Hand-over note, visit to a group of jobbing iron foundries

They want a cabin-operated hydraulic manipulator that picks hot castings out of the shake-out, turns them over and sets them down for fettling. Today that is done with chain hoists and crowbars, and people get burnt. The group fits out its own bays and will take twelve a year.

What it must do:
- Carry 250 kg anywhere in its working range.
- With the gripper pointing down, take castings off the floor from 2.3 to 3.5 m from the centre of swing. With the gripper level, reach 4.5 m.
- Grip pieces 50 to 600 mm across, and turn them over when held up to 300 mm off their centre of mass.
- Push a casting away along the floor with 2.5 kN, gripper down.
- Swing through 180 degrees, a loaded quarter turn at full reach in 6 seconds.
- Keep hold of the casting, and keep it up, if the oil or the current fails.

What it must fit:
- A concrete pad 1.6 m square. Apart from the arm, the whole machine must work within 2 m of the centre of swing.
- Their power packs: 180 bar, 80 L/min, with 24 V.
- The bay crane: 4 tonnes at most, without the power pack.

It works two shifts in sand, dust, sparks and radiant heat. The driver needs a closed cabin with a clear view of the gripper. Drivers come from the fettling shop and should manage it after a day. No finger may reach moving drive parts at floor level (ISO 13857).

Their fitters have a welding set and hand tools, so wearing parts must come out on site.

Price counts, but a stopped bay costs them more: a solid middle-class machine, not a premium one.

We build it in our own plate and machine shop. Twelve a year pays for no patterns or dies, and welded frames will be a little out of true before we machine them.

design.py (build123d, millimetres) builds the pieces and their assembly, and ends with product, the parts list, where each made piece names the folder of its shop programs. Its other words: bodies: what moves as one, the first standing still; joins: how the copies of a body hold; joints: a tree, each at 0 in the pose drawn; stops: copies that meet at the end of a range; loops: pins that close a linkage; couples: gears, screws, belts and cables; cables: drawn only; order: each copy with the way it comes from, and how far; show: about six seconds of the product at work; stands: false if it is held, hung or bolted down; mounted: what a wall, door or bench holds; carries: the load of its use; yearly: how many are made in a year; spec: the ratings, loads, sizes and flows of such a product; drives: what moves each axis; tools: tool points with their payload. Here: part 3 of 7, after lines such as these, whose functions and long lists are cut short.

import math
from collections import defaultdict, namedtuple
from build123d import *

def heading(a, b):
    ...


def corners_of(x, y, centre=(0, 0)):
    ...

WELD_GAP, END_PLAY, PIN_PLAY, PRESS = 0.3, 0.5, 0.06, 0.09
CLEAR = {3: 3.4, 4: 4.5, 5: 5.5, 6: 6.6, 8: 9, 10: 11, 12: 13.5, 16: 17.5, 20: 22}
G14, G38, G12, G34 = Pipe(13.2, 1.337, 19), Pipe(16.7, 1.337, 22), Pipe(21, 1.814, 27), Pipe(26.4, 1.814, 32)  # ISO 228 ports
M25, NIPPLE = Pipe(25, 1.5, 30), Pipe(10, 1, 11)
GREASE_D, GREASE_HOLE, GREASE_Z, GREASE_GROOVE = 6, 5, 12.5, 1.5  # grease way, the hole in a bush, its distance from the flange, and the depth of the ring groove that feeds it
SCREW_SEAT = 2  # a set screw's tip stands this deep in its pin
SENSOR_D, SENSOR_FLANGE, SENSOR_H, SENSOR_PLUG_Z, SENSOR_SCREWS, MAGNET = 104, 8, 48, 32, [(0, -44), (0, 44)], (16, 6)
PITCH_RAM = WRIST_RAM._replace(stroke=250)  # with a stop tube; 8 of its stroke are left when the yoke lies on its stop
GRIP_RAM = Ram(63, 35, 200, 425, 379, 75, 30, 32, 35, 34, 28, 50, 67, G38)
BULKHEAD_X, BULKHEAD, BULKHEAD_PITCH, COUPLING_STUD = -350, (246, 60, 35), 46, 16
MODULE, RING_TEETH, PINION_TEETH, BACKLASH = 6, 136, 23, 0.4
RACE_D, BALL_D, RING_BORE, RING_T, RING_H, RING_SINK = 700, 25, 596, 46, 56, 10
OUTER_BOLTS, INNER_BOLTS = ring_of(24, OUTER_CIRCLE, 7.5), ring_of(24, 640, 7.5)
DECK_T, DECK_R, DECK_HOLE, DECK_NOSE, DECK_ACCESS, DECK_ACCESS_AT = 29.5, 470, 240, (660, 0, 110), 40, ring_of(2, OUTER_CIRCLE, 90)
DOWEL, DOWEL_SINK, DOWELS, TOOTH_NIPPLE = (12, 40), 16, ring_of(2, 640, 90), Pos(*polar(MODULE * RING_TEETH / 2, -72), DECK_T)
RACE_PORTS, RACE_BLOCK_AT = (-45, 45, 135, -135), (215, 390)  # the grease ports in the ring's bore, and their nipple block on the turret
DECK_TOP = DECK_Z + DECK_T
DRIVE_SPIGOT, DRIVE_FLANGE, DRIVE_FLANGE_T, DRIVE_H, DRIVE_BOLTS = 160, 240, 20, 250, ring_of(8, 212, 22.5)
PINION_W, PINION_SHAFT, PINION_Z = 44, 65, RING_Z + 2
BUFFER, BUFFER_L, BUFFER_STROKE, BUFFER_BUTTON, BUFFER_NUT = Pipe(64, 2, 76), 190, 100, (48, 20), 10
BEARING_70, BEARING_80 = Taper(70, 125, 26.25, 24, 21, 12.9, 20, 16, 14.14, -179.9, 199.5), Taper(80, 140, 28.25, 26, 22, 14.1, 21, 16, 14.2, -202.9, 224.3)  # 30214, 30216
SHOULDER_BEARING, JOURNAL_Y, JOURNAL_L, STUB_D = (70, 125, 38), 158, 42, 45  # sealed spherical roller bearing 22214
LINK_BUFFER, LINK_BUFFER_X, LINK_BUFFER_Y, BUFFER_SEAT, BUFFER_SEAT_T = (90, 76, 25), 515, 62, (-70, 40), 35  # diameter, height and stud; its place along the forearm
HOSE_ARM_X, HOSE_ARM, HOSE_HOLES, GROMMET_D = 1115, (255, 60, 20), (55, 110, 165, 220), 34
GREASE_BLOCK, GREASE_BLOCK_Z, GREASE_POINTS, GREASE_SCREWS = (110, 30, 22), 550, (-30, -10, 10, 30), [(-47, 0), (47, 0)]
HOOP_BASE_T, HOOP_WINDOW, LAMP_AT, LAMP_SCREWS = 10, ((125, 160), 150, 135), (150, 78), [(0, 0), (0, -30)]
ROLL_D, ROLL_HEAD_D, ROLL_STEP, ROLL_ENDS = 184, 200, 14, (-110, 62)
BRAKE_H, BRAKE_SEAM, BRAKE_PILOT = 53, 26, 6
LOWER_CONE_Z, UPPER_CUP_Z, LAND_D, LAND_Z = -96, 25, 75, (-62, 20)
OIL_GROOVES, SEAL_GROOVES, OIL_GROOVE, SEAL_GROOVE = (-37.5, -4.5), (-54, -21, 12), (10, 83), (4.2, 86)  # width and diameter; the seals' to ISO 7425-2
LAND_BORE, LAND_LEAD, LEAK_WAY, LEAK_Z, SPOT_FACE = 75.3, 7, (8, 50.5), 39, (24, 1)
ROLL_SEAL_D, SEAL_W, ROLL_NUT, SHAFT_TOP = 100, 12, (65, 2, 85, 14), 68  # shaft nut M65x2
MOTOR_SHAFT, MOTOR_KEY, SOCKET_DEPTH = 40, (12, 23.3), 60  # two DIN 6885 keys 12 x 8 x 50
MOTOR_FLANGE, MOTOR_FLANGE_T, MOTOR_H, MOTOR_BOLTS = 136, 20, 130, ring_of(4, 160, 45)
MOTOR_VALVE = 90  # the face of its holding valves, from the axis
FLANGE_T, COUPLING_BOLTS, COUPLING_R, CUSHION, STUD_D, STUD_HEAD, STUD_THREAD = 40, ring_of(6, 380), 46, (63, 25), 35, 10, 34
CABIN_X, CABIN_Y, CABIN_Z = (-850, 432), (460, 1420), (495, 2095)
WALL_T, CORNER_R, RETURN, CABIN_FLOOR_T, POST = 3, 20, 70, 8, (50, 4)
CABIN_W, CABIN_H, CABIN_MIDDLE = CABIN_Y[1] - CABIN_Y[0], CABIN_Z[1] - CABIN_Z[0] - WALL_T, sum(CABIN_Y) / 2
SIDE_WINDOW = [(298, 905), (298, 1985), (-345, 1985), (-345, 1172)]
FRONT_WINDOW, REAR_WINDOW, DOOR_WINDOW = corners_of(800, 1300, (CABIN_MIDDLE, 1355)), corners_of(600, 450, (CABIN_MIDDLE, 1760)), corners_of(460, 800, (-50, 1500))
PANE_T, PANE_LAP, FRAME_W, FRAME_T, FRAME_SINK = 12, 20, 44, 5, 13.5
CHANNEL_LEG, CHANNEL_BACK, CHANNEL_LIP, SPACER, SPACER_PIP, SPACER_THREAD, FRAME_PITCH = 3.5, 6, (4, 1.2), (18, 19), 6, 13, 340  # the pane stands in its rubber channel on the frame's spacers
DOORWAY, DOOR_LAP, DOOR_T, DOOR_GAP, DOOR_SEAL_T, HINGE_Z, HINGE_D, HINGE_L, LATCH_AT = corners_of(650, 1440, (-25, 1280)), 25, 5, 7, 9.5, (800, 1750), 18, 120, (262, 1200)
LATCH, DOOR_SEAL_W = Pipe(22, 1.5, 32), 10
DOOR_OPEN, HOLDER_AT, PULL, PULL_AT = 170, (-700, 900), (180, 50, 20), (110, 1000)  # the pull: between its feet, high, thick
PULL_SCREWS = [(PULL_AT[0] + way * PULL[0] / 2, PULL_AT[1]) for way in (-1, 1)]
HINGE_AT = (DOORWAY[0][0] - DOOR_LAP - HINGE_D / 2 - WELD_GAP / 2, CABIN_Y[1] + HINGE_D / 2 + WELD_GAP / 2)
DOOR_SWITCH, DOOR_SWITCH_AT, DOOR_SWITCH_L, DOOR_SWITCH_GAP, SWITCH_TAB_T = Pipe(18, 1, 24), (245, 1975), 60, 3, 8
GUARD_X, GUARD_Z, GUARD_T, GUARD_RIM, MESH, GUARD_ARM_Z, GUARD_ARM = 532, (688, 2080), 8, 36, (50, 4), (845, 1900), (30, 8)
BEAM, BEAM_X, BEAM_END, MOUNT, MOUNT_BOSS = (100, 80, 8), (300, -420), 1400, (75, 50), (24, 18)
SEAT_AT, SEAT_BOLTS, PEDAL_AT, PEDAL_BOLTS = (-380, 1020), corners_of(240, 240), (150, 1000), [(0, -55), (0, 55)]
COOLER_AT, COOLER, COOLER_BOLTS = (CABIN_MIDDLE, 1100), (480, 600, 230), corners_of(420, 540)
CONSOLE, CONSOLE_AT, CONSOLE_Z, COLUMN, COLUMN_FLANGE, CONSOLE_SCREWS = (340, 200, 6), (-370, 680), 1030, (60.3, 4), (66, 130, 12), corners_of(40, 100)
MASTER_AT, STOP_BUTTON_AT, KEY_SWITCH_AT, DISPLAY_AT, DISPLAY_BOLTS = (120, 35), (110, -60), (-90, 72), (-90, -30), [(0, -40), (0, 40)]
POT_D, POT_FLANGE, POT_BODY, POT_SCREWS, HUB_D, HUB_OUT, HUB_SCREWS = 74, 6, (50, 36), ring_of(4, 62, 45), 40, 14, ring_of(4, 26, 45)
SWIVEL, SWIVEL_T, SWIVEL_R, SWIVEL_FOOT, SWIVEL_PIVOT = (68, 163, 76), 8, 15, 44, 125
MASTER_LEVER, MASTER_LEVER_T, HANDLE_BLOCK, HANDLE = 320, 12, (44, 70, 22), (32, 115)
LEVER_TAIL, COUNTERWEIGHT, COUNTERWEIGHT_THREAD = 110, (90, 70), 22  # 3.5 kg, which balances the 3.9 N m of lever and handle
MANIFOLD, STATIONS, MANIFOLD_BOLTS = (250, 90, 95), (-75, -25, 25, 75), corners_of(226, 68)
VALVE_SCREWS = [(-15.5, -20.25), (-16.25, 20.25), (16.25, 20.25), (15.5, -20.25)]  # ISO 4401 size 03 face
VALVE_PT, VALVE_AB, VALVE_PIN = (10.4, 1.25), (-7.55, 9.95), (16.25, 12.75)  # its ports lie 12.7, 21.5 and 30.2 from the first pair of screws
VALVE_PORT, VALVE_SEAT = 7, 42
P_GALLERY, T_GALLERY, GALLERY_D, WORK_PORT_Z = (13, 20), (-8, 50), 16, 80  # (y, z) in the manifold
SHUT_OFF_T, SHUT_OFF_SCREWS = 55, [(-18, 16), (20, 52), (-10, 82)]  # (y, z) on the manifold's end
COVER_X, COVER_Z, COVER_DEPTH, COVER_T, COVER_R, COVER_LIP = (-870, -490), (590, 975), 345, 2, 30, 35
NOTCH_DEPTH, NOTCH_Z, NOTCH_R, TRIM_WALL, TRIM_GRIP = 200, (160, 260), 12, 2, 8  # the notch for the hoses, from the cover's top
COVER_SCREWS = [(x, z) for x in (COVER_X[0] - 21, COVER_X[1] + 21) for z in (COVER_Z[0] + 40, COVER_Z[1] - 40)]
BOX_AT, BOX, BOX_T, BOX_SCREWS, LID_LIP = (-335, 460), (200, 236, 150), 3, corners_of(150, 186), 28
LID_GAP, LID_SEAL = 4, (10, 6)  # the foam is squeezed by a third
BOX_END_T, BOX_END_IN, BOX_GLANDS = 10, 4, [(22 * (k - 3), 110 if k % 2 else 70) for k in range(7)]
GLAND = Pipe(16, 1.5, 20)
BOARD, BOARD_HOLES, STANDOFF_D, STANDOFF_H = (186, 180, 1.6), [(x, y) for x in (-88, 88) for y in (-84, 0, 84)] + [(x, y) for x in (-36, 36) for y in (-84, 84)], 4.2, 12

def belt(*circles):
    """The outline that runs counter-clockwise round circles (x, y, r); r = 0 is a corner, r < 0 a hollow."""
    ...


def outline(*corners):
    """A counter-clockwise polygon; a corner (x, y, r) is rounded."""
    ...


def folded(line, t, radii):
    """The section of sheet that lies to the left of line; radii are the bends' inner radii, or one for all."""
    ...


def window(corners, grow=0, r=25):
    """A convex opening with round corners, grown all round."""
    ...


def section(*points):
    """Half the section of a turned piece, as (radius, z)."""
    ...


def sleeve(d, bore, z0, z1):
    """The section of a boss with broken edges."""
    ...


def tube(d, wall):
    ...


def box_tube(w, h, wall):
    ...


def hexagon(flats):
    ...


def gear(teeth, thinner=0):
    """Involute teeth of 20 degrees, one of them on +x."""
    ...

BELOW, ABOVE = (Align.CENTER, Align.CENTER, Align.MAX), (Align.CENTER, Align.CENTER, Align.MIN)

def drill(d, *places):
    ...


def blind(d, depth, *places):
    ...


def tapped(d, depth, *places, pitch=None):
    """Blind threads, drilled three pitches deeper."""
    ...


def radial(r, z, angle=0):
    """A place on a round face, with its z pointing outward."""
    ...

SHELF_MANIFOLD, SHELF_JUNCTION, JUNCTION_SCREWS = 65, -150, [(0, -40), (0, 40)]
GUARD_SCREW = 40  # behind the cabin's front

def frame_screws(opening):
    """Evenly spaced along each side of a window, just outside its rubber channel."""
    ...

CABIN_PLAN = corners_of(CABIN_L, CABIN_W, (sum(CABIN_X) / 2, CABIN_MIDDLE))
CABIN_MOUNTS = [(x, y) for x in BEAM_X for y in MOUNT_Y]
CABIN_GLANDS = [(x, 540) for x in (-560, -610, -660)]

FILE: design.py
def make_cabin_floor():
    with BuildPart() as part:
        extrude(window(CABIN_PLAN, -WALL_T, CORNER_R + 1), CABIN_FLOOR_T)
        drill(CLEAR[12], *CABIN_MOUNTS)
        drill(GLAND.d, *CABIN_GLANDS)
        with Locations(SEAT_AT):
            drill(CLEAR[10], *SEAT_BOLTS)
        with Locations(PEDAL_AT):
            drill(6, *PEDAL_BOLTS)
    return part.part


def make_cabin_roof():
    with BuildPart() as part:
        extrude(window(CABIN_PLAN, 0, CORNER_R + WALL_T), WALL_T)
    return part.part


def make_cabin_post():
    with BuildPart() as part:
        extrude(box_tube(POST[0], *POST), CABIN_H - CABIN_FLOOR_T)
        blind(10, POST[1], radial(POST[0] / 2, 60))  # vent
    return part.part


def gasket(opening, width, t, r=25):
    with BuildPart() as part:
        extrude(window(opening, width, min(r, 10)), t)
        extrude(window(opening, r=r), t, mode=Mode.SUBTRACT)
    return part.part


def glazing_frame(opening):
    """Clamps a pane in its channel; a pitted pane is changed by taking it off."""
    with BuildPart() as part:
        add(gasket(opening, FRAME_W, FRAME_T))
        with Locations(*[(x, y, FRAME_T) for x, y in frame_screws(opening)]):
            CounterSinkHole(CLEAR[6] / 2, FRAME_SINK / 2, counter_sink_angle=90)
    return part.part


def make_side_frame():
    return glazing_frame(SIDE_WINDOW)


def make_front_frame():
    return glazing_frame(FRONT_WINDOW)


def make_frame_spacer():
    """Its pip stands in a hole of the wall, where it is welded."""
    (d, height), pip = SPACER, SPACER_PIP / 2
    with BuildPart() as part:
        revolve(section((0, -WALL_T), (pip, -WALL_T), (pip, 0), (d / 2, 0), (d / 2, height - 0.5), (d / 2 - 0.5, height), (0, height)), Axis.Z)
        tapped(6, SPACER_THREAD, (0, 0, height))
    return part.part


def make_door_seal():
    """Soft foam, drawn at its free thickness; the latch squeezes it into the door's gap."""
    return gasket(DOORWAY, DOOR_SEAL_W, DOOR_SEAL_T)


def make_switch_tab():
    with BuildPart() as part:
        extrude(window(corners_of(44, 74, (0, 15)), r=10), SWITCH_TAB_T)
        Hole(DOOR_SWITCH.d / 2)
    return part.part


def make_door():
    with BuildPart() as part:
        extrude(window(DOORWAY, DOOR_LAP), DOOR_T)
        extrude(window(DOOR_WINDOW), DOOR_T, mode=Mode.SUBTRACT)
        drill(LATCH.d, LATCH_AT)
        drill(CLEAR[8], *PULL_SCREWS)
    return part.part


GUARD_CORNERS = corners_of(CABIN_W, GUARD_Z[1] - GUARD_Z[0], (CABIN_MIDDLE, sum(GUARD_Z) / 2))


def make_guard_frame():
    with BuildPart() as part:
        extrude(window(GUARD_CORNERS, r=10), GUARD_T)
        extrude(window(GUARD_CORNERS, -GUARD_RIM, 6), GUARD_T, mode=Mode.SUBTRACT)
    return part.part


def make_guard_arm():
    """From its screw in the cabin's side to the guard's front."""
    length, half = GUARD_X + GUARD_T - CABIN_X[1] + GUARD_SCREW, GUARD_ARM[0] / 2
    with BuildPart() as part:
        extrude(belt((0, 0, half), (length, -half, 0), (length, half, 0)), GUARD_ARM[1])
        Hole(CLEAR[8] / 2)
    return part.part


# ================================================================ master arm
def make_console_column():
    with BuildPart() as part:
        extrude(tube(*COLUMN), CONSOLE_Z - COLUMN_FLANGE[2] - CABIN_Z[0] - CABIN_FLOOR_T)
    return part.part


def make_column_flange():
    with BuildPart() as part:
        extrude(window(corners_of(*COLUMN_FLANGE[:2]), r=10), COLUMN_FLANGE[2])
        drill(20, (0, 0))  # vents the column
        drill(8, *CONSOLE_SCREWS)
    return part.part


def make_console():
    with BuildPart() as part:
        extrude(window(corners_of(*CONSOLE[:2])), CONSOLE[2])
        drill(CLEAR[8], *CONSOLE_SCREWS)
        drill(22.5, STOP_BUTTON_AT, KEY_SWITCH_AT)
        with Locations(MASTER_AT):
            Hole(HUB_D / 2 + 1)
            drill(5, *POT_SCREWS)
        with Locations(DISPLAY_AT):
            Hole(12)
            drill(CLEAR[5], *DISPLAY_BOLTS)
    return part.part


SWIVEL_LINE = [(0, SWIVEL[1]), (0, 0), (SWIVEL[0], 0)]
SWIVEL_SEAT, SWIVEL_FACE = Pos(SWIVEL_FOOT, 0, SWIVEL[2] / 2) * Rot(-90, 0, 0), Pos(SWIVEL_T, SWIVEL_PIVOT, SWIVEL[2] / 2) * Rot(0, -90, 0)


def make_master_swivel():
    """Its foot stands on the first pivot's hub, and its upright carries the second pivot."""
    with BuildPart() as part:
        extrude(folded(SWIVEL_LINE, SWIVEL_T, SWIVEL_R), SWIVEL[2])
        with Locations(SWIVEL_SEAT):
            drill(CLEAR[5], *HUB_SCREWS)
        with Locations(SWIVEL_FACE):
            Hole(HUB_D / 2 + 1)
            drill(5, *POT_SCREWS)
    return part.part


def make_master_lever():
    middle, hollow = MASTER_LEVER / 2, 400
    with BuildPart() as part:
        extrude(belt((-LEVER_TAIL, 0, 26), (0, 0, 26), (middle, -18 - hollow, -hollow), (MASTER_LEVER, 0, POT_D / 2 + 1), (middle, 18 + hollow, -hollow), (0, 0, 26)), MASTER_LEVER_T)
        drill(CLEAR[12], (-LEVER_TAIL, 0))
        drill(CLEAR[5], *HUB_SCREWS)
        with Locations((MASTER_LEVER, 0)):
            Hole(HUB_D / 2 + 1)
            drill(5, *POT_SCREWS)
    return part.part


def make_counterweight():
    r, length = COUNTERWEIGHT[0] / 2, COUNTERWEIGHT[1]
    with BuildPart() as part:
        revolve(section((0, -length), (r - 3, -length), (r, 3 - length), (r, -3), (r - 3, 0), (0, 0)), Axis.Z)
        tapped(12, COUNTERWEIGHT_THREAD, (0, 0))
    return part.part


def make_handle_block():
    w, h, t = HANDLE_BLOCK
    with BuildPart() as part:
        extrude(outline((-w / 2, -w / 2, 12), (w / 2, -w / 2, 12), (w / 2, h - w / 2, 3), (-w / 2, h - w / 2, 3)), t)
        drill(CLEAR[5], *HUB_SCREWS)
        tapped(10, 20, radial(h - w / 2, t / 2, 90))
    return part.part


# ================================================================ manifold and boxes
def work_ports(x):
    """A station's A and B port, on the manifold's two sides."""
    return [Pos(x, 0, 0) * radial(MANIFOLD[1] / 2, WORK_PORT_Z, angle) for angle in (-90, 90)]


def supply_ports(angle):
    """The P and T port on one of the manifold's ends."""
    return [Pos(0, y, 0) * radial(MANIFOLD[0] / 2, z, angle) for y, z in (P_GALLERY, T_GALLERY)]


def end_places(points, out=0):
    """Places (y, z) on the manifold's feed end."""
    return [Pos(0, y, 0) * radial(MANIFOLD[0] / 2 + out, z, 180) for y, z in points]


def make_manifold():
    length, width, top = MANIFOLD
    with BuildPart() as part:
        Box(*MANIFOLD, align=ABOVE)
        drill(CLEAR[10], *MANIFOLD_BOLTS)
        blind(GALLERY_D, length, *supply_ports(0))
        tapped(G12.d, 16, *supply_ports(0), *supply_ports(180), pitch=G12.pitch)
        tapped(8, 18, *end_places(SHUT_OFF_SCREWS))
        for x in STATIONS:
            tapped(5, 11, *[(x + a, b, top) for a, b in VALVE_SCREWS])
            tapped(G38.d, 13, *work_ports(x), pitch=G38.pitch)
            for y, port in zip(VALVE_AB, work_ports(x)):
                blind(8, width / 2 - abs(y) + 4, port)
                blind(VALVE_PORT, top - WORK_PORT_Z, (x, y, top))
            blind(4, 5, (x + VALVE_PIN[0], VALVE_PIN[1], top))
            for way, (y, z) in ((1, P_GALLERY), (-1, T_GALLERY)):
                y -= VALVE_PT[1]
                blind(VALVE_PORT, math.hypot(y, top - z) + 1, Pos(x + way * VALVE_PT[0], VALVE_PT[1], top) * Rot(math.degrees(math.atan2(y, top - z)), 0, 0) * Pos(0, 0, 1))
    return part.part


COVER_LINE = [(COVER_X[0] - COVER_LIP, 0), (COVER_X[0], 0), (COVER_X[0], COVER_DEPTH), (COVER_X[1], COVER_DEPTH), (COVER_X[1], 0), (COVER_X[1] + COVER_LIP, 0)]
COVER_BENDS = (COVER_T, COVER_R, COVER_R, COVER_T)


COVER_H, NOTCH = COVER_Z[1] - COVER_Z[0] - COVER_T, [(y, z) for y in (-COVER_LIP, NOTCH_DEPTH) for z in NOTCH_Z]


def make_valve_cover():
    """z runs down from the lid. It is open below and notched toward the turret, so that it comes off with the hoses in place."""
    with BuildPart() as part:
        extrude(folded(COVER_LINE, COVER_T, COVER_BENDS), COVER_H)
        extrude(Plane.YZ.offset(COVER_X[1]) * window(NOTCH, r=NOTCH_R), COVER_LIP, mode=Mode.SUBTRACT)
        blind(CLEAR[6], COVER_T, *[Pos(x, COVER_T, COVER_Z[1] - COVER_T - z) * Rot(-90, 0, 0) for x, z in COVER_SCREWS])
    return part.part


def make_cover_lid():
    x0, x1, depth, r = COVER_X[0] - COVER_T, COVER_X[1] + COVER_T, COVER_DEPTH + COVER_T, COVER_R + COVER_T
    with BuildPart() as part:
        extrude(outline((x0, 0), (x1, 0), (x1, depth, r), (x0, depth, r)), COVER_T)
    return part.part


BOX_LINE = [(-BOX[0] / 2, BOX[2]), (-BOX[0] / 2, 0), (BOX[0] / 2, 0), (BOX[0] / 2, BOX[2])]
LID_HALF, LID_Y = BOX[0] / 2 + BOX_T + 0.3, BOX[2] + LID_GAP + BOX_T
LID_LINE = [(LID_HALF, LID_Y - LID_LIP), (LID_HALF, LID_Y), (-LID_HALF, LID_Y), (-LID_HALF, LID_Y - LID_LIP)]
BOX_ENDS, LID_SCREW_Y = (BOX_END_IN, BOX[1] - BOX_END_IN - BOX_END_T), LID_Y - LID_LIP + 8
LID_SCREWS = [Pos(0, LID_SCREW_Y, z + BOX_END_T / 2) * Rot(0, 90, 0) for z in BOX_ENDS]  # into the ends' edges, outside the seal


def make_terminal_box():
    """x across, y out from the turret, z down."""
    with BuildPart() as part:
        extrude(folded(BOX_LINE, BOX_T, BOX_T), BOX[1])
        for d, places in ((CLEAR[6], BOX_SCREWS), (STANDOFF_D, BOARD_HOLES)):
            drill(d, *[Pos(x, 0, BOX[1] / 2 + z) * Rot(90, 0, 0) for x, z in places])
        drill(CLEAR[5], *LID_SCREWS)
    return part.part


def make_box_end():
    half = BOX[0] / 2 - BOX_T
    with BuildPart() as part:
        extrude(outline((-half, BOX_T, BOX_T), (half, BOX_T, BOX_T), (half, BOX[2]), (-half, BOX[2])), BOX_END_T)
        tapped(5, 12, *[Pos(0, LID_SCREW_Y) * radial(half, BOX_END_T / 2, angle) for angle in (0, 180)])
        drill(GLAND.d, *BOX_GLANDS)
    return part.part


def make_box_lid():
    with BuildPart() as part:
        extrude(folded(LID_LINE, BOX_T, BOX_T), BOX[1])
        drill(CLEAR[5], *LID_SCREWS)
    return part.part


def make_lid_seal():
    """Foam against dust, drawn at its free thickness."""
    width, t = LID_SEAL
    return gasket(corners_of(BOX[0] - 2 * width, BOX[1] - 2 * (BOX_END_IN + width)), width, t, 3)


def make_driver_board():
    with BuildPart() as part:
        Box(*BOARD, align=ABOVE)
        drill(3.2, *BOARD_HOLES)
    return part.part

# ================================================================ bought parts
SOCKET_HEADS = {3: (5.5, 2.5), 4: (7, 3), 5: (8.5, 4), 6: (10, 5), 8: (13, 6), 10: (16, 8), 12: (18, 10), 16: (24, 14), 20: (30, 17)}  # ISO 4762: head, key
NUTS = {8: (13, 6.8), 20: (30, 20)}  # flats and height; M8 to ISO 4032, M20 to ISO 7042


def shank(d, length):
    return section((0, -length), (d / 2 - 0.6, -length), (d / 2, 0.6 - length), (d / 2, 0), (0, 0))


def make_cap_screw(d, length):
    head, key = SOCKET_HEADS[d]
    with BuildPart() as part:
        revolve(shank(d, length), Axis.Z)
        revolve(section((0, 0), (head / 2, 0), (head / 2, 0.9 * d), (0.44 * head, d), (0, d)), Axis.Z)
        extrude(Pos(0, 0, d) * hexagon(key), -0.55 * d, mode=Mode.SUBTRACT)
    return part.part


def make_sunk_screw(d, length):
    with BuildPart() as part:
        revolve(section((0, -length), (d / 2 - 1, -length), (d / 2, 1 - length), (d / 2, -0.62 * d), (1.12 * d, 0), (0, 0)), Axis.Z)
        extrude(hexagon(0.6 * d), -0.44 * d, mode=Mode.SUBTRACT)
    return part.part


def make_set_screw(d, length):
    with BuildPart() as part:
        revolve(shank(d, length), Axis.Z)
        extrude(hexagon(d / 2), -0.5 * d, mode=Mode.SUBTRACT)
    return part.part


def make_hex_bolt(d, length):
    with BuildPart() as part:
        revolve(shank(d, length), Axis.Z)
        extrude(hexagon(NUTS[d][0]), 0.625 * d)
    return part.part


def nut(d, flats, height):
    with BuildPart() as part:
        extrude(hexagon(flats), height)
        Hole(d / 2)
    return part.part


def make_nut(d):
    return nut(d, *NUTS[d])


THIN_NUT = 4


def make_latch_nut():
    return nut(LATCH.d, 27, THIN_NUT)


def make_switch_nut():
    return nut(DOOR_SWITCH.d, DOOR_SWITCH.flats, THIN_NUT)


def ring(d, bore, height):
    with BuildPart() as part:
        Cylinder(d / 2, height, align=ABOVE)
        Hole(bore / 2)
    return part.part


def make_grease_nipple():
    with BuildPart() as part:
        revolve(shank(NIPPLE.d, 5.5), Axis.Z)
        extrude(hexagon(NIPPLE.flats), 3)
        revolve(section((0, 3), (3, 3), (2.45, 4.4), (2.45, 5.8), (3.25, 6.8), (3.25, 7.9), (1.6, 10.5), (0, 10.5)), Axis.Z)
    return part.part


def make_grease_relief():
    with BuildPart() as part:
        revolve(shank(NIPPLE.d, 5.5), Axis.Z)
        extrude(hexagon(NIPPLE.flats), 5)
        Cylinder(3, 7, align=ABOVE)
    return part.part


UNION_L, GREASE_TIP = 17, Pos(18, 0, 11) * Rot(0, 90, 0)
GREASE_INLETS, GREASE_OUTLETS = ([Pos(x, 0) * radial(GREASE_BLOCK[1] / 2, GREASE_BLOCK[2] / 2, angle) for x in GREASE_POINTS] for angle in (-90, 90))


def make_grease_union():
    with BuildPart() as part:
        revolve(shank(NIPPLE.d, 5.5), Axis.Z)
        extrude(hexagon(NIPPLE.flats), 4)
        Cylinder(5, UNION_L, align=ABOVE)
    return part.part


def make_grease_elbow():
    with BuildPart() as part:
        add(make_grease_union())
        with Locations(GREASE_TIP):
            Cylinder(4.5, 18, align=BELOW)
    return part.part


def make_grease_block():
    """On the turret its four points feed the slewing ring. On the front link two feed the pivots, and the others are spare."""
    with BuildPart() as part:
        Box(*GREASE_BLOCK, align=ABOVE)
        drill(CLEAR[6], *GREASE_SCREWS)
        blind(NIPPLE.d, 8, *GREASE_INLETS)
    return part.part


def make_wrapped_bush():
    return ring(GRIP_RAM.pin + 4, GRIP_RAM.pin, 30)


def make_cushion():
    """Drawn as it is squeezed. It is a push fit on its stud, and so holds the stud until the bolt is in."""
    return ring(CUSHION[0], STUD_D, CUSHION[1])


def make_hose_grommet():
    r, bore, rim, t = GROMMET_D / 2, 9, GROMMET_D / 2 + 3, HOSE_ARM[2]
    with BuildPart() as part:
        revolve(section((bore, -3), (rim, -3), (rim, 0), (r, 0), (r, t), (rim, t), (rim, t + 3), (bore, t + 3)), Axis.Z)
    return part.part


def make_deck_plug():
    r = DECK_ACCESS / 2
    with BuildPart() as part:
        revolve(section((0, -15), (r - 2, -15), (r, -11), (r, 0), (r + 4, 0), (r + 4, 3), (0, 3)), Axis.Z)
    return part.part


def make_rim_trim():
    """A U-strip on the valve cover's lower edge."""
    (x0, x1), start = COVER_X, 4 * COVER_T
    rim = lambda by: [(x0 + by, start), (x0 + by, COVER_DEPTH - by), (x1 - by, COVER_DEPTH - by), (x1 - by, start)]
    with BuildPart() as part:
        extrude(Pos(0, 0, COVER_H - TRIM_GRIP) * folded(rim(TRIM_WALL), COVER_T + 2 * TRIM_WALL, COVER_R - TRIM_WALL), TRIM_GRIP + TRIM_WALL)
        extrude(folded(rim(0), COVER_T, COVER_R), COVER_H, mode=Mode.SUBTRACT)
    return part.part


def make_notch_trim():
    """The same strip round the notch."""
    inside, grown = Plane.YZ.offset(COVER_X[1] - TRIM_WALL), lambda by: window(NOTCH, by, NOTCH_R + by)
    with BuildPart() as part:
        extrude(inside * (grown(TRIM_GRIP) - grown(-TRIM_WALL)), COVER_T + 2 * TRIM_WALL)
        extrude(inside.offset(TRIM_WALL) * (grown(2 * TRIM_GRIP) - grown(0)), COVER_T, mode=Mode.SUBTRACT)
        split(bisect_by=Plane.XZ.offset(-4 * COVER_T), keep=Keep.BOTTOM)
    return part.part


def make_dowel():
    with BuildPart() as part:
        revolve(Pos(0, 0, DOWEL[1]) * shank(*DOWEL), Axis.Z)
    return part.part


def make_standoff():
    return ring(STANDOFF_D, 3, STANDOFF_H)


def make_magnet():
    with BuildPart() as part:
        Cylinder(MAGNET[0] / 2, MAGNET[1], align=ABOVE)
    return part.part


def make_rotary_seal():
    """A PTFE slipper, and behind it the O-ring that presses it on; drawn free."""
    r, (width, _), slipper, cord = (LAND_D - PIN_PLAY) / 2, SEAL_GROOVE, 2.8, 3.5
    with BuildPart() as part:
        extrude(tube(2 * (r + slipper), slipper), width / 2 - 0.1, both=True)
        Torus(r + slipper + cord / 2 - 0.1, cord / 2)
    return part.part


def make_taper_plug():
    return make_set_screw(NIPPLE.d, 8)


def slotted_nut(d, thread, height):
    with BuildPart() as part:
        add(ring(d, thread, height))
        with PolarLocations(d / 2, 4):
            Box(6, 7, 2 * height, mode=Mode.SUBTRACT)
    return part.part


def make_locknut():
    thread, _, d, height = ROLL_NUT
    return slotted_nut(d, thread, height)


def make_lip_seal(shaft, d):
    """The air side lies on z = 0."""
    r, w = shaft / 2, SEAL_W
    with BuildPart() as part:
        revolve(section((d / 2 - 1, 0), (d / 2, 1), (d / 2, w - 1), (d / 2 - 1, w), (d / 2 - 3, w), (d / 2 - 3, 0.28 * w), (r + 0.3 * w, 0.28 * w), (r + 0.36 * w, 0.88 * w), (r + 0.23 * w, 0.95 * w),
                        (r, 0.72 * w), (r + 0.2 * w, 0.28 * w), (r + 0.22 * w, 0)), Axis.Z)
    return part.part


def make_bearing_cup(b):
    slope = math.tan(math.radians(b.angle))
    with BuildPart() as part:
        revolve(section((0.04 - b.apex * slope, 0), (b.od / 2 - 1.5, 0), (b.od / 2, 1.5), (b.od / 2, b.c), (0.04 + (b.c - b.apex) * slope, b.c)), Axis.Z)
    return part.part


def make_bearing_cone(b):
    """The inner ring with its rollers."""
    half = math.radians(b.angle - b.lean)
    slope, long = math.tan(math.radians(b.lean) - half), 0.68 * b.b
    low, high = b.t - 0.87 * b.b, b.t - 0.19 * b.b
    r_low, r_high = (low - b.apex) * slope + 0.05, (high - b.apex) * slope + 0.05
    with BuildPart() as part:
        revolve(section((b.bore / 2, b.t - b.b), (r_low + 0.12 * b.roller, b.t - b.b), (r_low + 0.12 * b.roller, low), (r_low, low), (r_high, high), (r_high + 0.35 * b.roller, high), (r_high + 0.35 * b.roller, b.t),
                        (b.bore / 2 + 2, b.t), (b.bore / 2, b.t - 2)), Axis.Z)
        with Locations(*[Rot(0, 0, 360 * k / b.count) * Pos(0, 0, b.apex) * Rot(0, b.lean, 0) * Pos(0, 0, b.s) for k in range(b.count)]):
            Cone((b.s - long / 2) * math.tan(half), (b.s + long / 2) * math.tan(half), long)
    return part.part


def roller_row(play):
    """The border between the two halves of the shoulder's bearing, upward."""
    bore, _, width = SHOULDER_BEARING
    return [(bore / 2 + r + play, z) for r, z in ((7, 0), (7, 4), (19, 4), (21, width / 2), (19, width - 4), (7, width - 4), (7, width))]


def make_shoulder_bearing_outer():
    """With its two seals."""
    r, width = SHOULDER_BEARING[1] / 2, SHOULDER_BEARING[2]
    with BuildPart() as part:
        revolve(section((r - 1.5, 0), (r, 1.5), (r, width - 1.5), (r - 1.5, width), *roller_row(0.05)[::-1]), Axis.Z)
    return part.part


def make_shoulder_bearing_inner():  # its rollers are drawn as one ring
    r, width = SHOULDER_BEARING[0] / 2, SHOULDER_BEARING[2]
    with BuildPart() as part:
        revolve(section((r + 1.5, width), (r, width - 1.5), (r, 1.5), (r + 1.5, 0), *roller_row(0)), Axis.Z)
    return part.part


# ---- hydraulic cylinders: drawn closed, pins along y, the rod toward +x, the ports up
def ram_ports(ram):
    return [Pos(x, 0, ram.tube / 2 + 10) for x in (ram.neck + ram.base + 4, ram.barrel - ram.gland)]


def eye_nipple(ram, x):
    return Pos(x, 0, ram.eye_r)


def ram_eye(ram, x, way):  # its spherical bearing is drawn as the bore
    with BuildPart() as part:
        with BuildSketch(Plane.XZ):
            with Locations((x, 0)):
                Circle(ram.eye_r)
                with Locations((way * ram.neck / 2, 0)):
                    Rectangle(ram.neck, 1.6 * ram.pin)
                Circle(ram.pin / 2, mode=Mode.SUBTRACT)
        extrude(amount=ram.eye_w / 2, both=True)
        blind(NIPPLE.d, 7, eye_nipple(ram, x))
    return part.part


def make_barrel(ram):
    r, bore, guide = ram.tube / 2, ram.bore / 2, ram.rod / 2 + 0.05
    front, floor = ram.barrel, ram.neck + ram.base
    head = floor + ram.piston + ram.stroke
    with BuildPart() as part:
        revolve(Rot(0, 90, 0) * section((0, ram.neck), (r - 2, ram.neck), (r, ram.neck + 2), (r, front - 2), (r - 2, front), (guide, front), (guide, head), (bore, head), (bore, floor), (0, floor)), Axis.X)
        add(ram_eye(ram, 0, 1))
        with Locations(*ram_ports(ram)):
            Cylinder(ram.port.d / 2 + 4, r + 9 - bore, align=BELOW)
        blind(ram.port.d, 12, *ram_ports(ram))
    return part.part


TRANSDUCER_PLUG = Pos(75, 0) * radial(PITCH_RAM.tube / 2 + 16, 0, -90)


def make_sensing_barrel():
    """A pitch cylinder with a position transducer in its rod."""
    with BuildPart() as part:
        add(make_barrel(PITCH_RAM))
        with Locations(TRANSDUCER_PLUG):
            Cylinder(7, 19, align=BELOW)
    return part.part


def make_rod(ram):
    r, piston, tail, nose = ram.rod / 2, ram.bore / 2 - 0.05, ram.neck + ram.base, ram.closed - ram.neck + 2
    with BuildPart() as part:
        revolve(Rot(0, 90, 0) * section((0, tail), (piston, tail), (piston, tail + ram.piston), (r, tail + ram.piston), (r, nose), (0, nose)), Axis.X)
        add(ram_eye(ram, ram.closed, -1))
    return part.part


# ---- slewing ring and motors
def make_toothed_ring():
    with BuildPart() as part:
        extrude(gear(RING_TEETH), RING_T)
        Hole(RACE_D / 2 + 1)
        with Locations((0, 0, RING_H / 2)):
            Torus(RACE_D / 2, BALL_D / 2 + 0.05, mode=Mode.SUBTRACT)
        with Locations(*[(x, y, RING_T) for x, y in OUTER_BOLTS]):
            CounterBoreHole(CLEAR[16] / 2, 13, RING_SINK)
    return part.part


RACE_NIPPLES = [radial(RING_BORE / 2, RING_H / 2, angle) * Rot(180, 0, 0) * Pos(0, 0, -1) for angle in RACE_PORTS]


def make_inner_ring():  # the row of balls is drawn as one ring
    with BuildPart() as part:
        revolve(sleeve(RACE_D - 2, RING_BORE, RING_H - RING_T, RING_H), Axis.Z)
        with Locations((0, 0, RING_H / 2)):
            Torus(RACE_D / 2, BALL_D / 2)
        blind(16, 36, *[(x, y, RING_H) for x, y in INNER_BOLTS])
        blind(DOWEL[0], DOWEL_SINK, *[(x, y, RING_H) for x, y in DOWELS])
        blind(16, 2, *[port * Pos(0, 0, 2) for port in RACE_NIPPLES])
        blind(NIPPLE.d, 10, *RACE_NIPPLES)
        blind(GREASE_HOLE, (RACE_D - BALL_D - RING_BORE) / 2, *RACE_NIPPLES)
    return part.part


DRIVE_PORTS = [Pos(0, y, 0) * radial(55, DRIVE_H - 35, 180) for y in (-22, 22)]
BRAKE_PORT, ENCODER_PLUG = radial(80, 135, 180), radial(105, 135, 135)


def make_slew_drive():
    """Planetary reducer, brake with encoder, and orbital motor; z = 0 is the face that bears on the deck."""
    spigot, flange, low = DRIVE_SPIGOT / 2 - 0.02, DRIVE_FLANGE / 2, -DECK_T - 4
    with BuildPart() as part:
        revolve(section((32.55, low), (spigot - 2, low), (spigot, low + 2), (spigot, 0), (flange, 0), (flange, DRIVE_FLANGE_T), (92, DRIVE_FLANGE_T), (92, 100), (80, 110), (80, 160), (0, 160), (0, 40), (38, 40), (38, 30), (32.55, 30)), Axis.Z)
        extrude(Pos(0, 0, 160) * window(corners_of(110, 110), r=16), DRIVE_H - 160)
        drill(CLEAR[12], *DRIVE_BOLTS)
        blind(G12.d, 14, *DRIVE_PORTS)
        blind(G14.d, 14, BRAKE_PORT)
        with Locations(ENCODER_PLUG):
            Cylinder(7, 30, align=BELOW)
    return part.part


def keyed_shaft(d, key, collar, z0, z1, top, key_from):
    """A motor's shaft: its end from z0 to z1, with a key toward +x and one toward -x."""
    with BuildPart() as part:
        revolve(section((0, z0), (d / 2 - 1, z0), (d / 2 - 0.02, z0 + 1), (d / 2 - 0.02, z1), (collar / 2, z1), (collar / 2, top - 9.8), (collar / 2 + 5, top - 9.8), (collar / 2 + 5, top), (0, top)), Axis.Z)
        with Locations((0, 0, key_from[0])):
            Box(2 * (key[1] - 0.3), key[0] - 0.02, key_from[1], align=ABOVE)
    return part.part


PINION_DROP = PINION_Z - DECK_TOP


def make_pinion():
    """The drive's output shaft, with the teeth cut on it."""
    r, top = PINION_SHAFT / 2, 39.9
    with BuildPart() as part:
        extrude(Pos(0, 0, PINION_DROP) * gear(PINION_TEETH, BACKLASH), PINION_W)
        revolve(section((0, PINION_DROP), (r, PINION_DROP), (r, top - 9.8), (r + 5, top - 9.8), (r + 5, top), (0, top)), Axis.Z)
    return part.part


MOTOR_PORTS = [Rot(0, 0, 180) * Pos(0, y, 0) * radial(MOTOR_VALVE, MOTOR_H - 45) for y in (-20, 20)]
LEAK_PORT = radial(ROLL_HEAD_D / 2 - SPOT_FACE[1], LEAK_Z, 180)


def make_roll_brake():
    """A flat multi-disc brake round the motor's shaft; z = 0 is the face that bears on the roll housing."""
    r, pilot, recess, bore = ROLL_HEAD_D / 2, BEARING_70.od / 2, ROLL_NUT[2] / 2 + 5, 22.55
    nut_top, seam = SHAFT_TOP - ROLL_ENDS[1] + 2, [(r, BRAKE_SEAM - 1.5), (r - 2, BRAKE_SEAM), (r, BRAKE_SEAM + 1.5)]
    with BuildPart() as part:
        revolve(section((recess, -BRAKE_PILOT), (pilot - 1, -BRAKE_PILOT), (pilot - 0.03, 1 - BRAKE_PILOT), (pilot - 0.03, 0), (r - 2, 0), (r, 2), *seam, (r, BRAKE_H - 2), (r - 2, BRAKE_H), (pilot, BRAKE_H),
                        (pilot, BRAKE_H - BRAKE_PILOT), (bore, BRAKE_H - BRAKE_PILOT), (bore, nut_top), (recess, nut_top)), Axis.Z)
        drill(CLEAR[12], *MOTOR_BOLTS)
        blind(*SPOT_FACE, LEAK_PORT * Pos(0, 0, SPOT_FACE[1]))
        blind(G14.d, 14, LEAK_PORT)
    return part.part


def make_roll_motor():
    """A short motor without bearings of its own, and its holding valves; z = 0 is the face that bears on the brake."""
    pilot = BEARING_70.od / 2 - 0.03
    with BuildPart() as part:
        extrude(window(corners_of(MOTOR_FLANGE, MOTOR_FLANGE), r=16), MOTOR_FLANGE_T)
        revolve(section((0, -6), (pilot - 1, -6), (pilot, -5), (pilot, 0), (60, 0), (60, 45), (68, 45), (68, MOTOR_H - 14), (60, MOTOR_H - 14), (60, MOTOR_H), (0, MOTOR_H)), Axis.Z)
        drill(CLEAR[12], *MOTOR_BOLTS)
        with Locations((-MOTOR_VALVE, 0, MOTOR_H - 45)):
            Box(50, 80, 46, align=(Align.MIN, Align.CENTER, Align.CENTER))
        blind(G38.d, 14, *MOTOR_PORTS)
        revolve(section((0, -6), (22.55, -6), (22.55, 30), (28, 30), (28, 40), (0, 40)), Axis.Z, mode=Mode.SUBTRACT)
    return part.part


def make_roll_motor_shaft():  # the brake's shaft and the motor's cardan shaft are drawn as one
    mouth = SHAFT_TOP - ROLL_ENDS[1] - BRAKE_H
    return keyed_shaft(MOTOR_SHAFT, MOTOR_KEY, 45, mouth - SOCKET_DEPTH + 3, mouth + 2, 39.9, (mouth - 51, 50))


# ---- valves and fittings
VALVE_PLUG = Pos(0, -40, 82) * Rot(90, 0, 0)


def make_valve(solenoids=2):
    """Directional valve, ISO 4401 size 03, with its solenoids on one plug."""
    with BuildPart() as part:
        Box(46, 66, 50, align=ABOVE)
        with Locations(*[Pos(0, 0, 26) * Rot(way * 90, 0, 0) for way in (1, -1)[:solenoids]]):
            Cylinder(22, 95, align=ABOVE)
            Cylinder(12, 107, align=ABOVE)
        with Locations((0, 0, 50)):
            Box(18, 18, 42, align=ABOVE)
        with Locations(*[(0, way * 30, 50) for way in (-1, 1)[:solenoids]]):
            Box(22, 60, 22, align=ABOVE)
        with Locations(VALVE_PLUG):
            Cylinder(7, 40, align=BELOW)
        with Locations(*[(x, y, 50) for x, y in VALVE_SCREWS]):
            CounterBoreHole(CLEAR[5] / 2, 4.6, 50 - VALVE_SEAT)
        with Locations(VALVE_PIN):
            Cylinder(1.5, 3, align=BELOW)
    return part.part


SHUT_OFF_X, SHUT_OFF_PORTS = -(MANIFOLD[0] + SHUT_OFF_T) / 2, end_places((P_GALLERY, T_GALLERY), SHUT_OFF_T)
SHUT_OFF_PLUG = Pos(SHUT_OFF_X, -40, MANIFOLD[2] + 45) * Rot(90, 0, 0)


def make_shut_off_valve():
    """Inlet block, in the manifold's coordinates. Without current it shuts the supply off and lets the whole machine's pressure line down to tank."""
    with BuildPart() as part:
        with Locations((SHUT_OFF_X, 0, 1)):
            Box(SHUT_OFF_T, MANIFOLD[1], MANIFOLD[2] - 1, align=ABOVE)
        with Locations((SHUT_OFF_X, 0, MANIFOLD[2])):
            Cylinder(20, 70, align=ABOVE)
            Cylinder(10, 84, align=ABOVE)
        with Locations(SHUT_OFF_PLUG):
            Cylinder(7, 30, align=BELOW)
        blind(CLEAR[8], SHUT_OFF_T, *end_places(SHUT_OFF_SCREWS, SHUT_OFF_T))
        blind(G12.d, 16, *SHUT_OFF_PORTS)
    return part.part


def nipple(pipe):
    """The stud of a fitting, with its hexagon."""
    with BuildPart() as part:
        revolve(shank(pipe.d, 10), Axis.Z)
        extrude(hexagon(pipe.flats), 8)
    return part.part


END_L, CHECK_L, ELBOW_H, ELBOW_L, BANJO_Z, TEE_ANGLE = 48, 70, 24, 44, 20, 50
END_TIP, ELBOW_TIP, BANJO_TIP = Pos(0, 0, END_L), radial(ELBOW_L, ELBOW_H), radial(ELBOW_L, BANJO_Z)
TEE_TIP = radial(ELBOW_L, BANJO_Z, TEE_ANGLE)


def make_hose_end(pipe):
    """Adapter, swivel nut and crimped ferrule."""
    with BuildPart() as part:
        add(nipple(pipe))
        Cylinder(pipe.flats / 2 - 1, END_L, align=ABOVE)
        extrude(Pos(0, 0, 11) * hexagon(pipe.flats), 11)
    return part.part


def make_check_valve(pipe):
    """A stud with the poppet in it, swivel nut and crimped ferrule."""
    with BuildPart() as part:
        add(nipple(pipe))
        Cylinder(pipe.flats / 2 - 1, CHECK_L, align=ABOVE)
        extrude(Pos(0, 0, CHECK_L - END_L + 11) * hexagon(pipe.flats), 11)
    return part.part


def hose_tail(pipe, tip):
    with Locations(tip):
        Cylinder(pipe.flats / 2 - 2.5, ELBOW_L, align=BELOW)
        Cylinder(pipe.flats / 2 - 1, 24, align=BELOW)


def banjo_height(pipe):
    return BANJO_Z + pipe.flats / 2


def make_hose_elbow(pipe, tips=(BANJO_TIP,)):
    """A banjo: it stands still while its hollow bolt is turned in."""
    with BuildPart() as part:
        Cylinder(pipe.flats / 2, banjo_height(pipe), align=ABOVE)
        for tip in tips:
            hose_tail(pipe, tip)
        Hole(pipe.d / 2 + 0.1)
    return part.part


def make_hose_tee(pipe):
    return make_hose_elbow(pipe, (BANJO_TIP, TEE_TIP))


def make_banjo_bolt(pipe):
    """z = 0 is the port's face."""
    top, thread, head = banjo_height(pipe), min(10, round(0.6 * pipe.d)), 5
    with BuildPart() as part:
        revolve(Pos(0, 0, top) * shank(pipe.d, top + thread), Axis.Z)
        extrude(Pos(0, 0, top) * hexagon(pipe.flats), head)
    return part.part


def valve_radius(pipe):
    return pipe.flats / 2 + 8


def make_holding_valve(pipe):
    """An overcentre valve on a banjo bolt. It locks the oil in its cylinder until a pilot tube from the other port's hose opens it."""
    with BuildPart() as part:
        add(nipple(pipe))
        hose_tail(pipe, ELBOW_TIP)
        with Locations((0, 0, 8)):
            Cylinder(valve_radius(pipe), ELBOW_H + pipe.flats / 2 - 7, align=ABOVE)
    return part.part


BRANCH_TIP = Rot(0, 0, 90) * ELBOW_TIP


def make_branch_valve(pipe):
    """A holding valve with a second hose tail, which feeds a twin cylinder."""
    with BuildPart() as part:
        add(make_holding_valve(pipe))
        hose_tail(pipe, BRANCH_TIP)
    return part.part


def make_port_plug(pipe):
    with BuildPart() as part:
        revolve(shank(pipe.d, 10), Axis.Z)
        Cylinder(pipe.flats / 2, 4, align=ABOVE)
        extrude(Pos(0, 0, 4) * hexagon(pipe.flats / 2.7), -7, mode=Mode.SUBTRACT)
    return part.part


def make_bulkhead_coupling(pipe):
    r = pipe.flats / 2
    with BuildPart() as part:
        revolve(shank(pipe.d, COUPLING_STUD), Axis.Z)
        extrude(hexagon(pipe.flats), 14)
        revolve(section((0, 14), (r - 1, 14), (r - 1, 24), (r + 3, 24), (r + 3, 56), (r - 4, 56), (r - 4, 40), (0, 40)), Axis.Z)
    return part.part


def make_tank_coupling():
    """The plug half, so that the pressure hose's plug can't be put on it."""
    with BuildPart() as part:
        revolve(shank(G34.d, COUPLING_STUD), Axis.Z)
        extrude(hexagon(G34.flats), 24)
        revolve(section((0, 24), (15, 24), (15, 34), (13, 36), (13, 39), (15, 41), (15, 59), (14, 60), (0, 60)), Axis.Z)
    return part.part


GLAND_TIP = Pos(0, 0, 25)


def make_gland():
    with BuildPart() as part:
        revolve(section((0, -8), (8, -8), (8, 0), (7.6, 0), (7.6, 5.5), (10.6, 5.5), (10.6, 19), (7.6, 25), (0, 25)), Axis.Z)
        extrude(hexagon(19), 3.5)
        Hole(4.1)
    return part.part


# ---- electrics
SENSOR_PLUG = radial(58, SENSOR_PLUG_Z)


def make_angle_sensor():
    with BuildPart() as part:
        revolve(section((0, 0), (SENSOR_D / 2, 0), (SENSOR_D / 2, SENSOR_FLANGE), (35, SENSOR_FLANGE), (35, SENSOR_H - 4), (31, SENSOR_H), (0, SENSOR_H)), Axis.Z)
        with Locations(SENSOR_PLUG):
            Cylinder(7, 30, align=BELOW)
        drill(CLEAR[6], *SENSOR_SCREWS)
    return part.part


JUNCTION_H = 30
JUNCTION_PLUGS = [Pos(x, y, JUNCTION_H + 12) for x in (-33, -11, 11, 33) for y in (-11, 11)]
JUNCTION_TAIL = radial(60, JUNCTION_H / 2, 180)


def make_junction_box():
    with BuildPart() as part:
        extrude(window(corners_of(50, 96), r=6), 8)
        extrude(window(corners_of(90, 56), r=4), JUNCTION_H)
        with Locations(*JUNCTION_PLUGS, JUNCTION_TAIL):
            Cylinder(7, 16, align=BELOW)
        drill(CLEAR[6], *JUNCTION_SCREWS)
    return part.part


LAMP_TAIL = Pos(-45, -55, 120) * Rot(0, -90, 0)


def make_work_lamp():
    with BuildPart() as part:
        extrude(outline((-18, -70, 6), (18, -70, 6), (18, 15, 6), (-18, 15, 6)), 16)
        with Locations((0, -55, 0)):
            Cylinder(10, 100, align=ABOVE)
        add(LAMP_TAIL * Rot(180, 0, 0) * revolve(section((0, 0), (8, 0), (8, 10), (30, 12), (50, 50), (50, 80), (45, 80), (45, 77), (0, 77)), Axis.Z, mode=Mode.PRIVATE))
        blind(8, 14, *[Pos(*p) * Rot(180, 0, 0) for p in LAMP_SCREWS])
    return part.part


def make_pivot_case():
    """Potentiometer in a bearing unit with a friction brake; z = 0 is its mounting face."""
    with BuildPart() as part:
        Cylinder(POT_D / 2, POT_FLANGE, align=BELOW)
        Cylinder(POT_BODY[0] / 2, POT_BODY[1], align=BELOW)
        blind(HUB_D + 0.1, 22, (0, 0))
        drill(CLEAR[5], *POT_SCREWS)
    return part.part


def make_pivot_hub():
    with BuildPart() as part:
        revolve(section((0, -21.9), (HUB_D / 2, -21.9), (HUB_D / 2, HUB_OUT - 1), (HUB_D / 2 - 1, HUB_OUT), (0, HUB_OUT)), Axis.Z)
        blind(5, 11, *[(x, y, HUB_OUT) for x, y in HUB_SCREWS])
    return part.part


def make_handle():
    """Grip with proportional rockers for yaw, pitch, roll and jaws."""
    r, length = HANDLE[0] / 2, HANDLE[1]
    with BuildPart() as part:
        revolve(shank(10, 16), Axis.Z)
        revolve(section((0, 0), (12, 0), (24, 8), (r, 16), (r, length - 10), (26, length + 10), (26, length + 28), (22, length + 32), (0, length + 32)), Axis.Z)
        with Locations(*[(x, y, length + 32) for x, y in corners_of(20, 18)]):
            Box(14, 10, 8)
    return part.part


def make_stop_button():
    with BuildPart() as part:
        revolve(section((0, -47), (10, -47), (10, -13), (11, -13), (11, 0), (14.75, 0), (14.75, 11), (9, 11), (9, 20), (20, 20), (20, 30), (12, 39), (0, 39)), Axis.Z)
    return part.part


def make_key_switch():
    with BuildPart() as part:
        revolve(section((0, -47), (10, -47), (10, -13), (11, -13), (11, 0), (14.75, 0), (14.75, 11), (10, 14), (0, 14)), Axis.Z)
        extrude(Plane.XZ * outline((-4, 14), (4, 14), (11, 24, 4), (11, 40, 6), (-11, 40, 6), (-11, 24, 4)), 1, both=True)
    return part.part


def make_stop_button_nut():
    return ring(29, 22, 6)


def make_display():
    with BuildPart() as part:
        extrude(Plane.XZ * outline((-55, 0), (55, 0), (55, 75, 6), (-55, 25, 6)), 70, both=True)
        blind(5, 12, *[Pos(*p) * Rot(180, 0, 0) for p in DISPLAY_BOLTS])
    return part.part


def make_pedal():
    with BuildPart() as part:
        extrude(window(corners_of(170, 132), r=6), 8)
        extrude(Plane.XZ * outline((-60, 8), (60, 8), (60, 38, 3), (-60, 26, 3)), 45, both=True)
        drill(CLEAR[6], *PEDAL_BOLTS)
    return part.part


def make_seat():
    with BuildPart() as part:
        extrude(window(corners_of(300, 300)), 330)
        extrude(Plane.XZ * outline((-230, 330, 20), (250, 330, 20), (250, 440, 40), (-130, 425, 20), (-200, 960, 40), (-295, 950, 30)), 230, both=True)
        blind(10, 20, *[Pos(*p) * Rot(180, 0, 0) for p in SEAT_BOLTS])
    return part.part


def make_air_unit():
    """Fan and dust filter; z = 0 lies on the cabin's back."""
    with BuildPart() as part:
        extrude(window(corners_of(*COOLER[:2])), COOLER[2])
        with Locations((0, 0, COOLER[2])):
            with GridLocations(0, 45, 1, 9):
                Box(COOLER[0] - 100, 20, 20, mode=Mode.SUBTRACT)
        blind(8, 18, *[Pos(*p) * Rot(180, 0, 0) for p in COOLER_BOLTS])
    return part.part


# ---- cabin fittings
def make_pane(opening):
    with BuildPart() as part:
        extrude(window(opening, PANE_LAP), PANE_T)
    return part.part


def make_channel(opening):
    """A rubber U round a pane's edge; its sealing lips are drawn free."""
    (width, lip), t = CHANNEL_LIP, PANE_T + 2 * CHANNEL_LEG
    with BuildPart() as part:
        extrude(window(opening, PANE_LAP + CHANNEL_BACK, 25 + CHANNEL_BACK) - window(opening), t)
        extrude(Pos(0, 0, -lip) * (window(opening, 2 * width) - window(opening, width)), t + 2 * lip)
        extrude(Pos(0, 0, CHANNEL_LEG) * window(opening, PANE_LAP), PANE_T, mode=Mode.SUBTRACT)
    return part.part


def make_door_pull():
    span, height, d = PULL
    with BuildPart() as part:
        with BuildLine(Plane.XZ):
            FilletPolyline((-span / 2, 0), (-span / 2, height), (span / 2, height), (span / 2, 0), radius=d)
        with BuildSketch(Pos(-span / 2, 0)):
            Circle(d / 2)
        sweep()
        blind(8, 14, *[Pos(way * span / 2, 0) * Rot(180, 0, 0) for way in (-1, 1)])
    return part.part


def make_door_holder():
    """A buffer with a magnet; z = 0 lies on the wall, and its face is set to the open door."""
    lean, face = 180 - DOOR_OPEN, CABIN_Y[1] + DOOR_GAP + DOOR_T - HINGE_AT[1]
    height = HINGE_AT[1] - CABIN_Y[1] + (HINGE_AT[0] - HOLDER_AT[0]) * math.tan(math.radians(lean)) - face / math.cos(math.radians(lean))
    with BuildPart() as part:
        revolve(section((0, 0), (30, 0), (30, 6), (14, 12), (14, height - 24), (22, height - 20), (22, height + 10), (0, height + 10)), Axis.Z)
        split(bisect_by=Plane(Pos(0, 0, height) * Rot(0, lean, 0)), keep=Keep.BOTTOM)
        blind(8, 16, Rot(180, 0, 0))
    return part.part


def make_mesh():  # round wires are drawn as a flat grid
    pitch, wire = MESH
    columns, rows = (int((size - GUARD_RIM) // pitch) for size in (CABIN_W, GUARD_Z[1] - GUARD_Z[0]))
    with BuildPart() as part:
        with BuildSketch():
            with Locations((CABIN_MIDDLE, sum(GUARD_Z) / 2)):
                Rectangle(columns * pitch + wire, rows * pitch + 40)
                with GridLocations(pitch, pitch, columns, rows):
                    Rectangle(pitch - wire, pitch - wire, mode=Mode.SUBTRACT)
        extrude(amount=wire)
    return part.part


HINGE_PIN, HINGE_LIFT = 11, 43


def make_hinge_pin():
    r, end = HINGE_D / 2, -HINGE_L / 2
    with BuildPart() as part:
        revolve(section((0, end), (r - 5, end), (r, end + 6), (r, 0), (HINGE_PIN / 2, 0), (HINGE_PIN / 2, HINGE_LIFT - 2), (HINGE_PIN / 2 - 2, HINGE_LIFT), (0, HINGE_LIFT)), Axis.Z)
    return part.part


def make_hinge_barrel():
    r, end, bore = HINGE_D / 2, HINGE_L / 2, HINGE_PIN / 2 + 0.1
    with BuildPart() as part:
        revolve(section((bore, 0), (r, 0), (r, end - 6), (r - 5, end), (0, end), (0, HINGE_LIFT + 1), (bore, HINGE_LIFT + 1)), Axis.Z)
    return part.part


CAM_Z, CAM_T = -DOOR_T - DOOR_GAP - WALL_T - 0.2, 4  # the cam's face, from the door's outside


def make_latch_case():
    with BuildPart() as part:
        revolve(shank(LATCH.d, 14), Axis.Z)
        extrude(hexagon(LATCH.flats), 6)
        Hole(7.05)
    return part.part


def make_latch_handle():
    with BuildPart() as part:
        revolve(section((0, CAM_Z), (7, CAM_Z), (7, 6.1), (13, 6.1), (13, 44), (0, 44)), Axis.Z)
        extrude(Pos(0, 0, 32) * belt((0, 0, 12), (-110, 0, 8)), 12)
        with Locations((0, 0, CAM_Z)):
            Box(9, 9, CAM_T - 0.3, align=BELOW)
        blind(6, 18, Pos(0, 0, CAM_Z - CAM_T + 0.3) * Rot(180, 0, 0))
    return part.part


WASHER_T = 1.6


def make_latch_washer():
    return ring(18, 6.4, WASHER_T)


def make_latch_cam():
    """Its wings catch the door 8 mm out and draw it onto the seal; its cranked tail is the inside lever, 40 clear of the door."""
    wing, lead, crank = 28, 8, 26
    top = [(wing, CAM_T - lead), (5, CAM_T), (-5, CAM_T), (-wing, CAM_T - lead)]
    with BuildPart() as part:
        extrude(belt((-28, 0, 10), (0, 0, 18), (22, 0, 10), (0, 0, 18)), CAM_T)
        extrude(Plane.YZ.offset(22) * outline(*top, *[(y, z - CAM_T) for y, z in top[::-1]]), 30, dir=(1, 0, 0))
        with Locations((-28, 0)):
            Cylinder(9, crank, align=BELOW)
        extrude(Pos(0, 0, -crank - 12) * belt((-28, 0, 10), (-110, 0, 8)), 12)
        Box(9.1, 9.1, 3 * CAM_T, mode=Mode.SUBTRACT)
    return part.part


def make_door_switch():
    """z = 0 is the face that senses."""
    with BuildPart() as part:
        revolve(shank(DOOR_SWITCH.d, DOOR_SWITCH_L), Axis.Z)
    return part.part


def make_stop_buffer():
    """Drawn at rest; z = 0 is the front of its threaded body."""
    (d, t), out = BUFFER_BUTTON, BUFFER_STROKE
    with BuildPart() as part:
        revolve(shank(BUFFER.d, BUFFER_L), Axis.Z)
        revolve(section((0, 0), (11, 0), (11, out), (d / 2, out), (d / 2, out + t - 3), (d / 2 - 3, out + t), (0, out + t)), Axis.Z)
    return part.part


def make_buffer_nut():
    return slotted_nut(BUFFER.flats, BUFFER.d, BUFFER_NUT)


def make_link_buffer():
    """Drawn at rest; z = 0 lies on its seat."""
    d, height, stud = LINK_BUFFER
    with BuildPart() as part:
        with BuildSketch(Plane.XZ):
            with BuildLine():
                Polyline((0.36 * d, height), (0, height), (0, 0), (0.36 * d, 0))
                ThreePointArc((0.36 * d, 0), (d / 2, height / 2), (0.36 * d, height))
            make_face()
        revolve(axis=Axis.Z)
        revolve(shank(16, stud), Axis.Z)
    return part.part


MOUNT_PLATE, MOUNT_STUD, MOUNT_NUT = 3, 37, (20, 16)


def make_mount_plate():
    with BuildPart() as part:
        revolve(shank(12, MOUNT_STUD), Axis.Z)
        Cylinder(MOUNT[0] / 2 - 0.3, MOUNT_PLATE, align=ABOVE)
    return part.part


def make_mount_socket():
    with BuildPart() as part:
        Cylinder(MOUNT[0] / 2 - 0.3, MOUNT_PLATE, align=BELOW)
        Cylinder(MOUNT_NUT[0] / 2, MOUNT_NUT[1], align=BELOW)
        blind(12, MOUNT_NUT[1] - 2, (0, 0))
    return part.part


def make_mount_rubber():
    height = MOUNT[1] - 2 * MOUNT_PLATE
    with BuildPart() as part:
        Cylinder(MOUNT[0] / 2, height, align=ABOVE)
        blind(MOUNT_NUT[0], MOUNT_NUT[1] - MOUNT_PLATE, (0, 0, height))
    return part.part


# ================================================================ where the pieces stand, and how they come together
PLACES, BODIES, JOINS = defaultdict(list), defaultdict(list), []
UP, DOWN, AHEAD, BACK, LEFT, RIGHT = (0, 0, 1), (0, 0, -1), (1, 0, 0), (-1, 0, 0), (0, 1, 0), (0, -1, 0)
APART = [UP, DOWN]
FLIP = Rot(180, 0, 0)


def point(place, *at):
    return [round(v, 3) + 0.0 for v in (place * Pos(*at or (0, 0, 0))).position]


def direction(place, way=UP):
    return [round(v, 5) + 0.0 for v in (place * Pos(*way)).position - place.position]


def side(at=(0, 0), angle=0):
    """A frame in the arm's plane; its z points to the machine's right."""
    return Pos(at[0], 0, at[1]) * Rot(90, 0, 0) * Rot(0, 0, angle)


def facing_x(x):
    """A frame whose x and y are the machine's y and z."""
    return Plane.YZ.offset(x).location


def pair(frame, inner, t):
    """Two plates, one on each side of a frame's plane."""
    return frame * Pos(0, 0, inner), frame * Pos(0, 0, -inner - t)


def ends(frame, at, z, turn=0):
    """Two places on a pivot's axis, each with its z pointing outward."""
    return frame * Pos(*at, z) * Rot(0, 0, turn), frame * Pos(*at, -z) * Rot(0, 0, turn) * FLIP


def across(frame, a, b):
    """A plate that runs from a to b, square to the frame's plane, with its thickness to the left."""
    return frame * Pos(*a) * Rot(0, 0, heading(a, b)) * Rot(-90, 0, 0)


def each(frames, *places):
    return [frame * place for frame in frames for place in places]

def pattern(frame, points, z=0, turn=Pos()):
    return [frame * Pos(x, y, z) * turn for x, y in points]


def seated(pin, length, z):
    """The place of a set screw whose tip stands in its seat."""
    return radial((pin - PIN_PLAY) / 2 - SCREW_SEAT + length, z)


def through_doorway(place, way=UP):
    """The moves that lead a fitting of the cabin over seat and console, and out through the open doorway."""
    lift = tuple(80 * v for v in way)
    x, _, z = point(place, *lift)
    return lift, *[direction(place.inverse(), move) for move in ((0, 0, CABIN_LANE[1] - z), (CABIN_LANE[0] - x, 0, 0), (0, 2000, 0))]
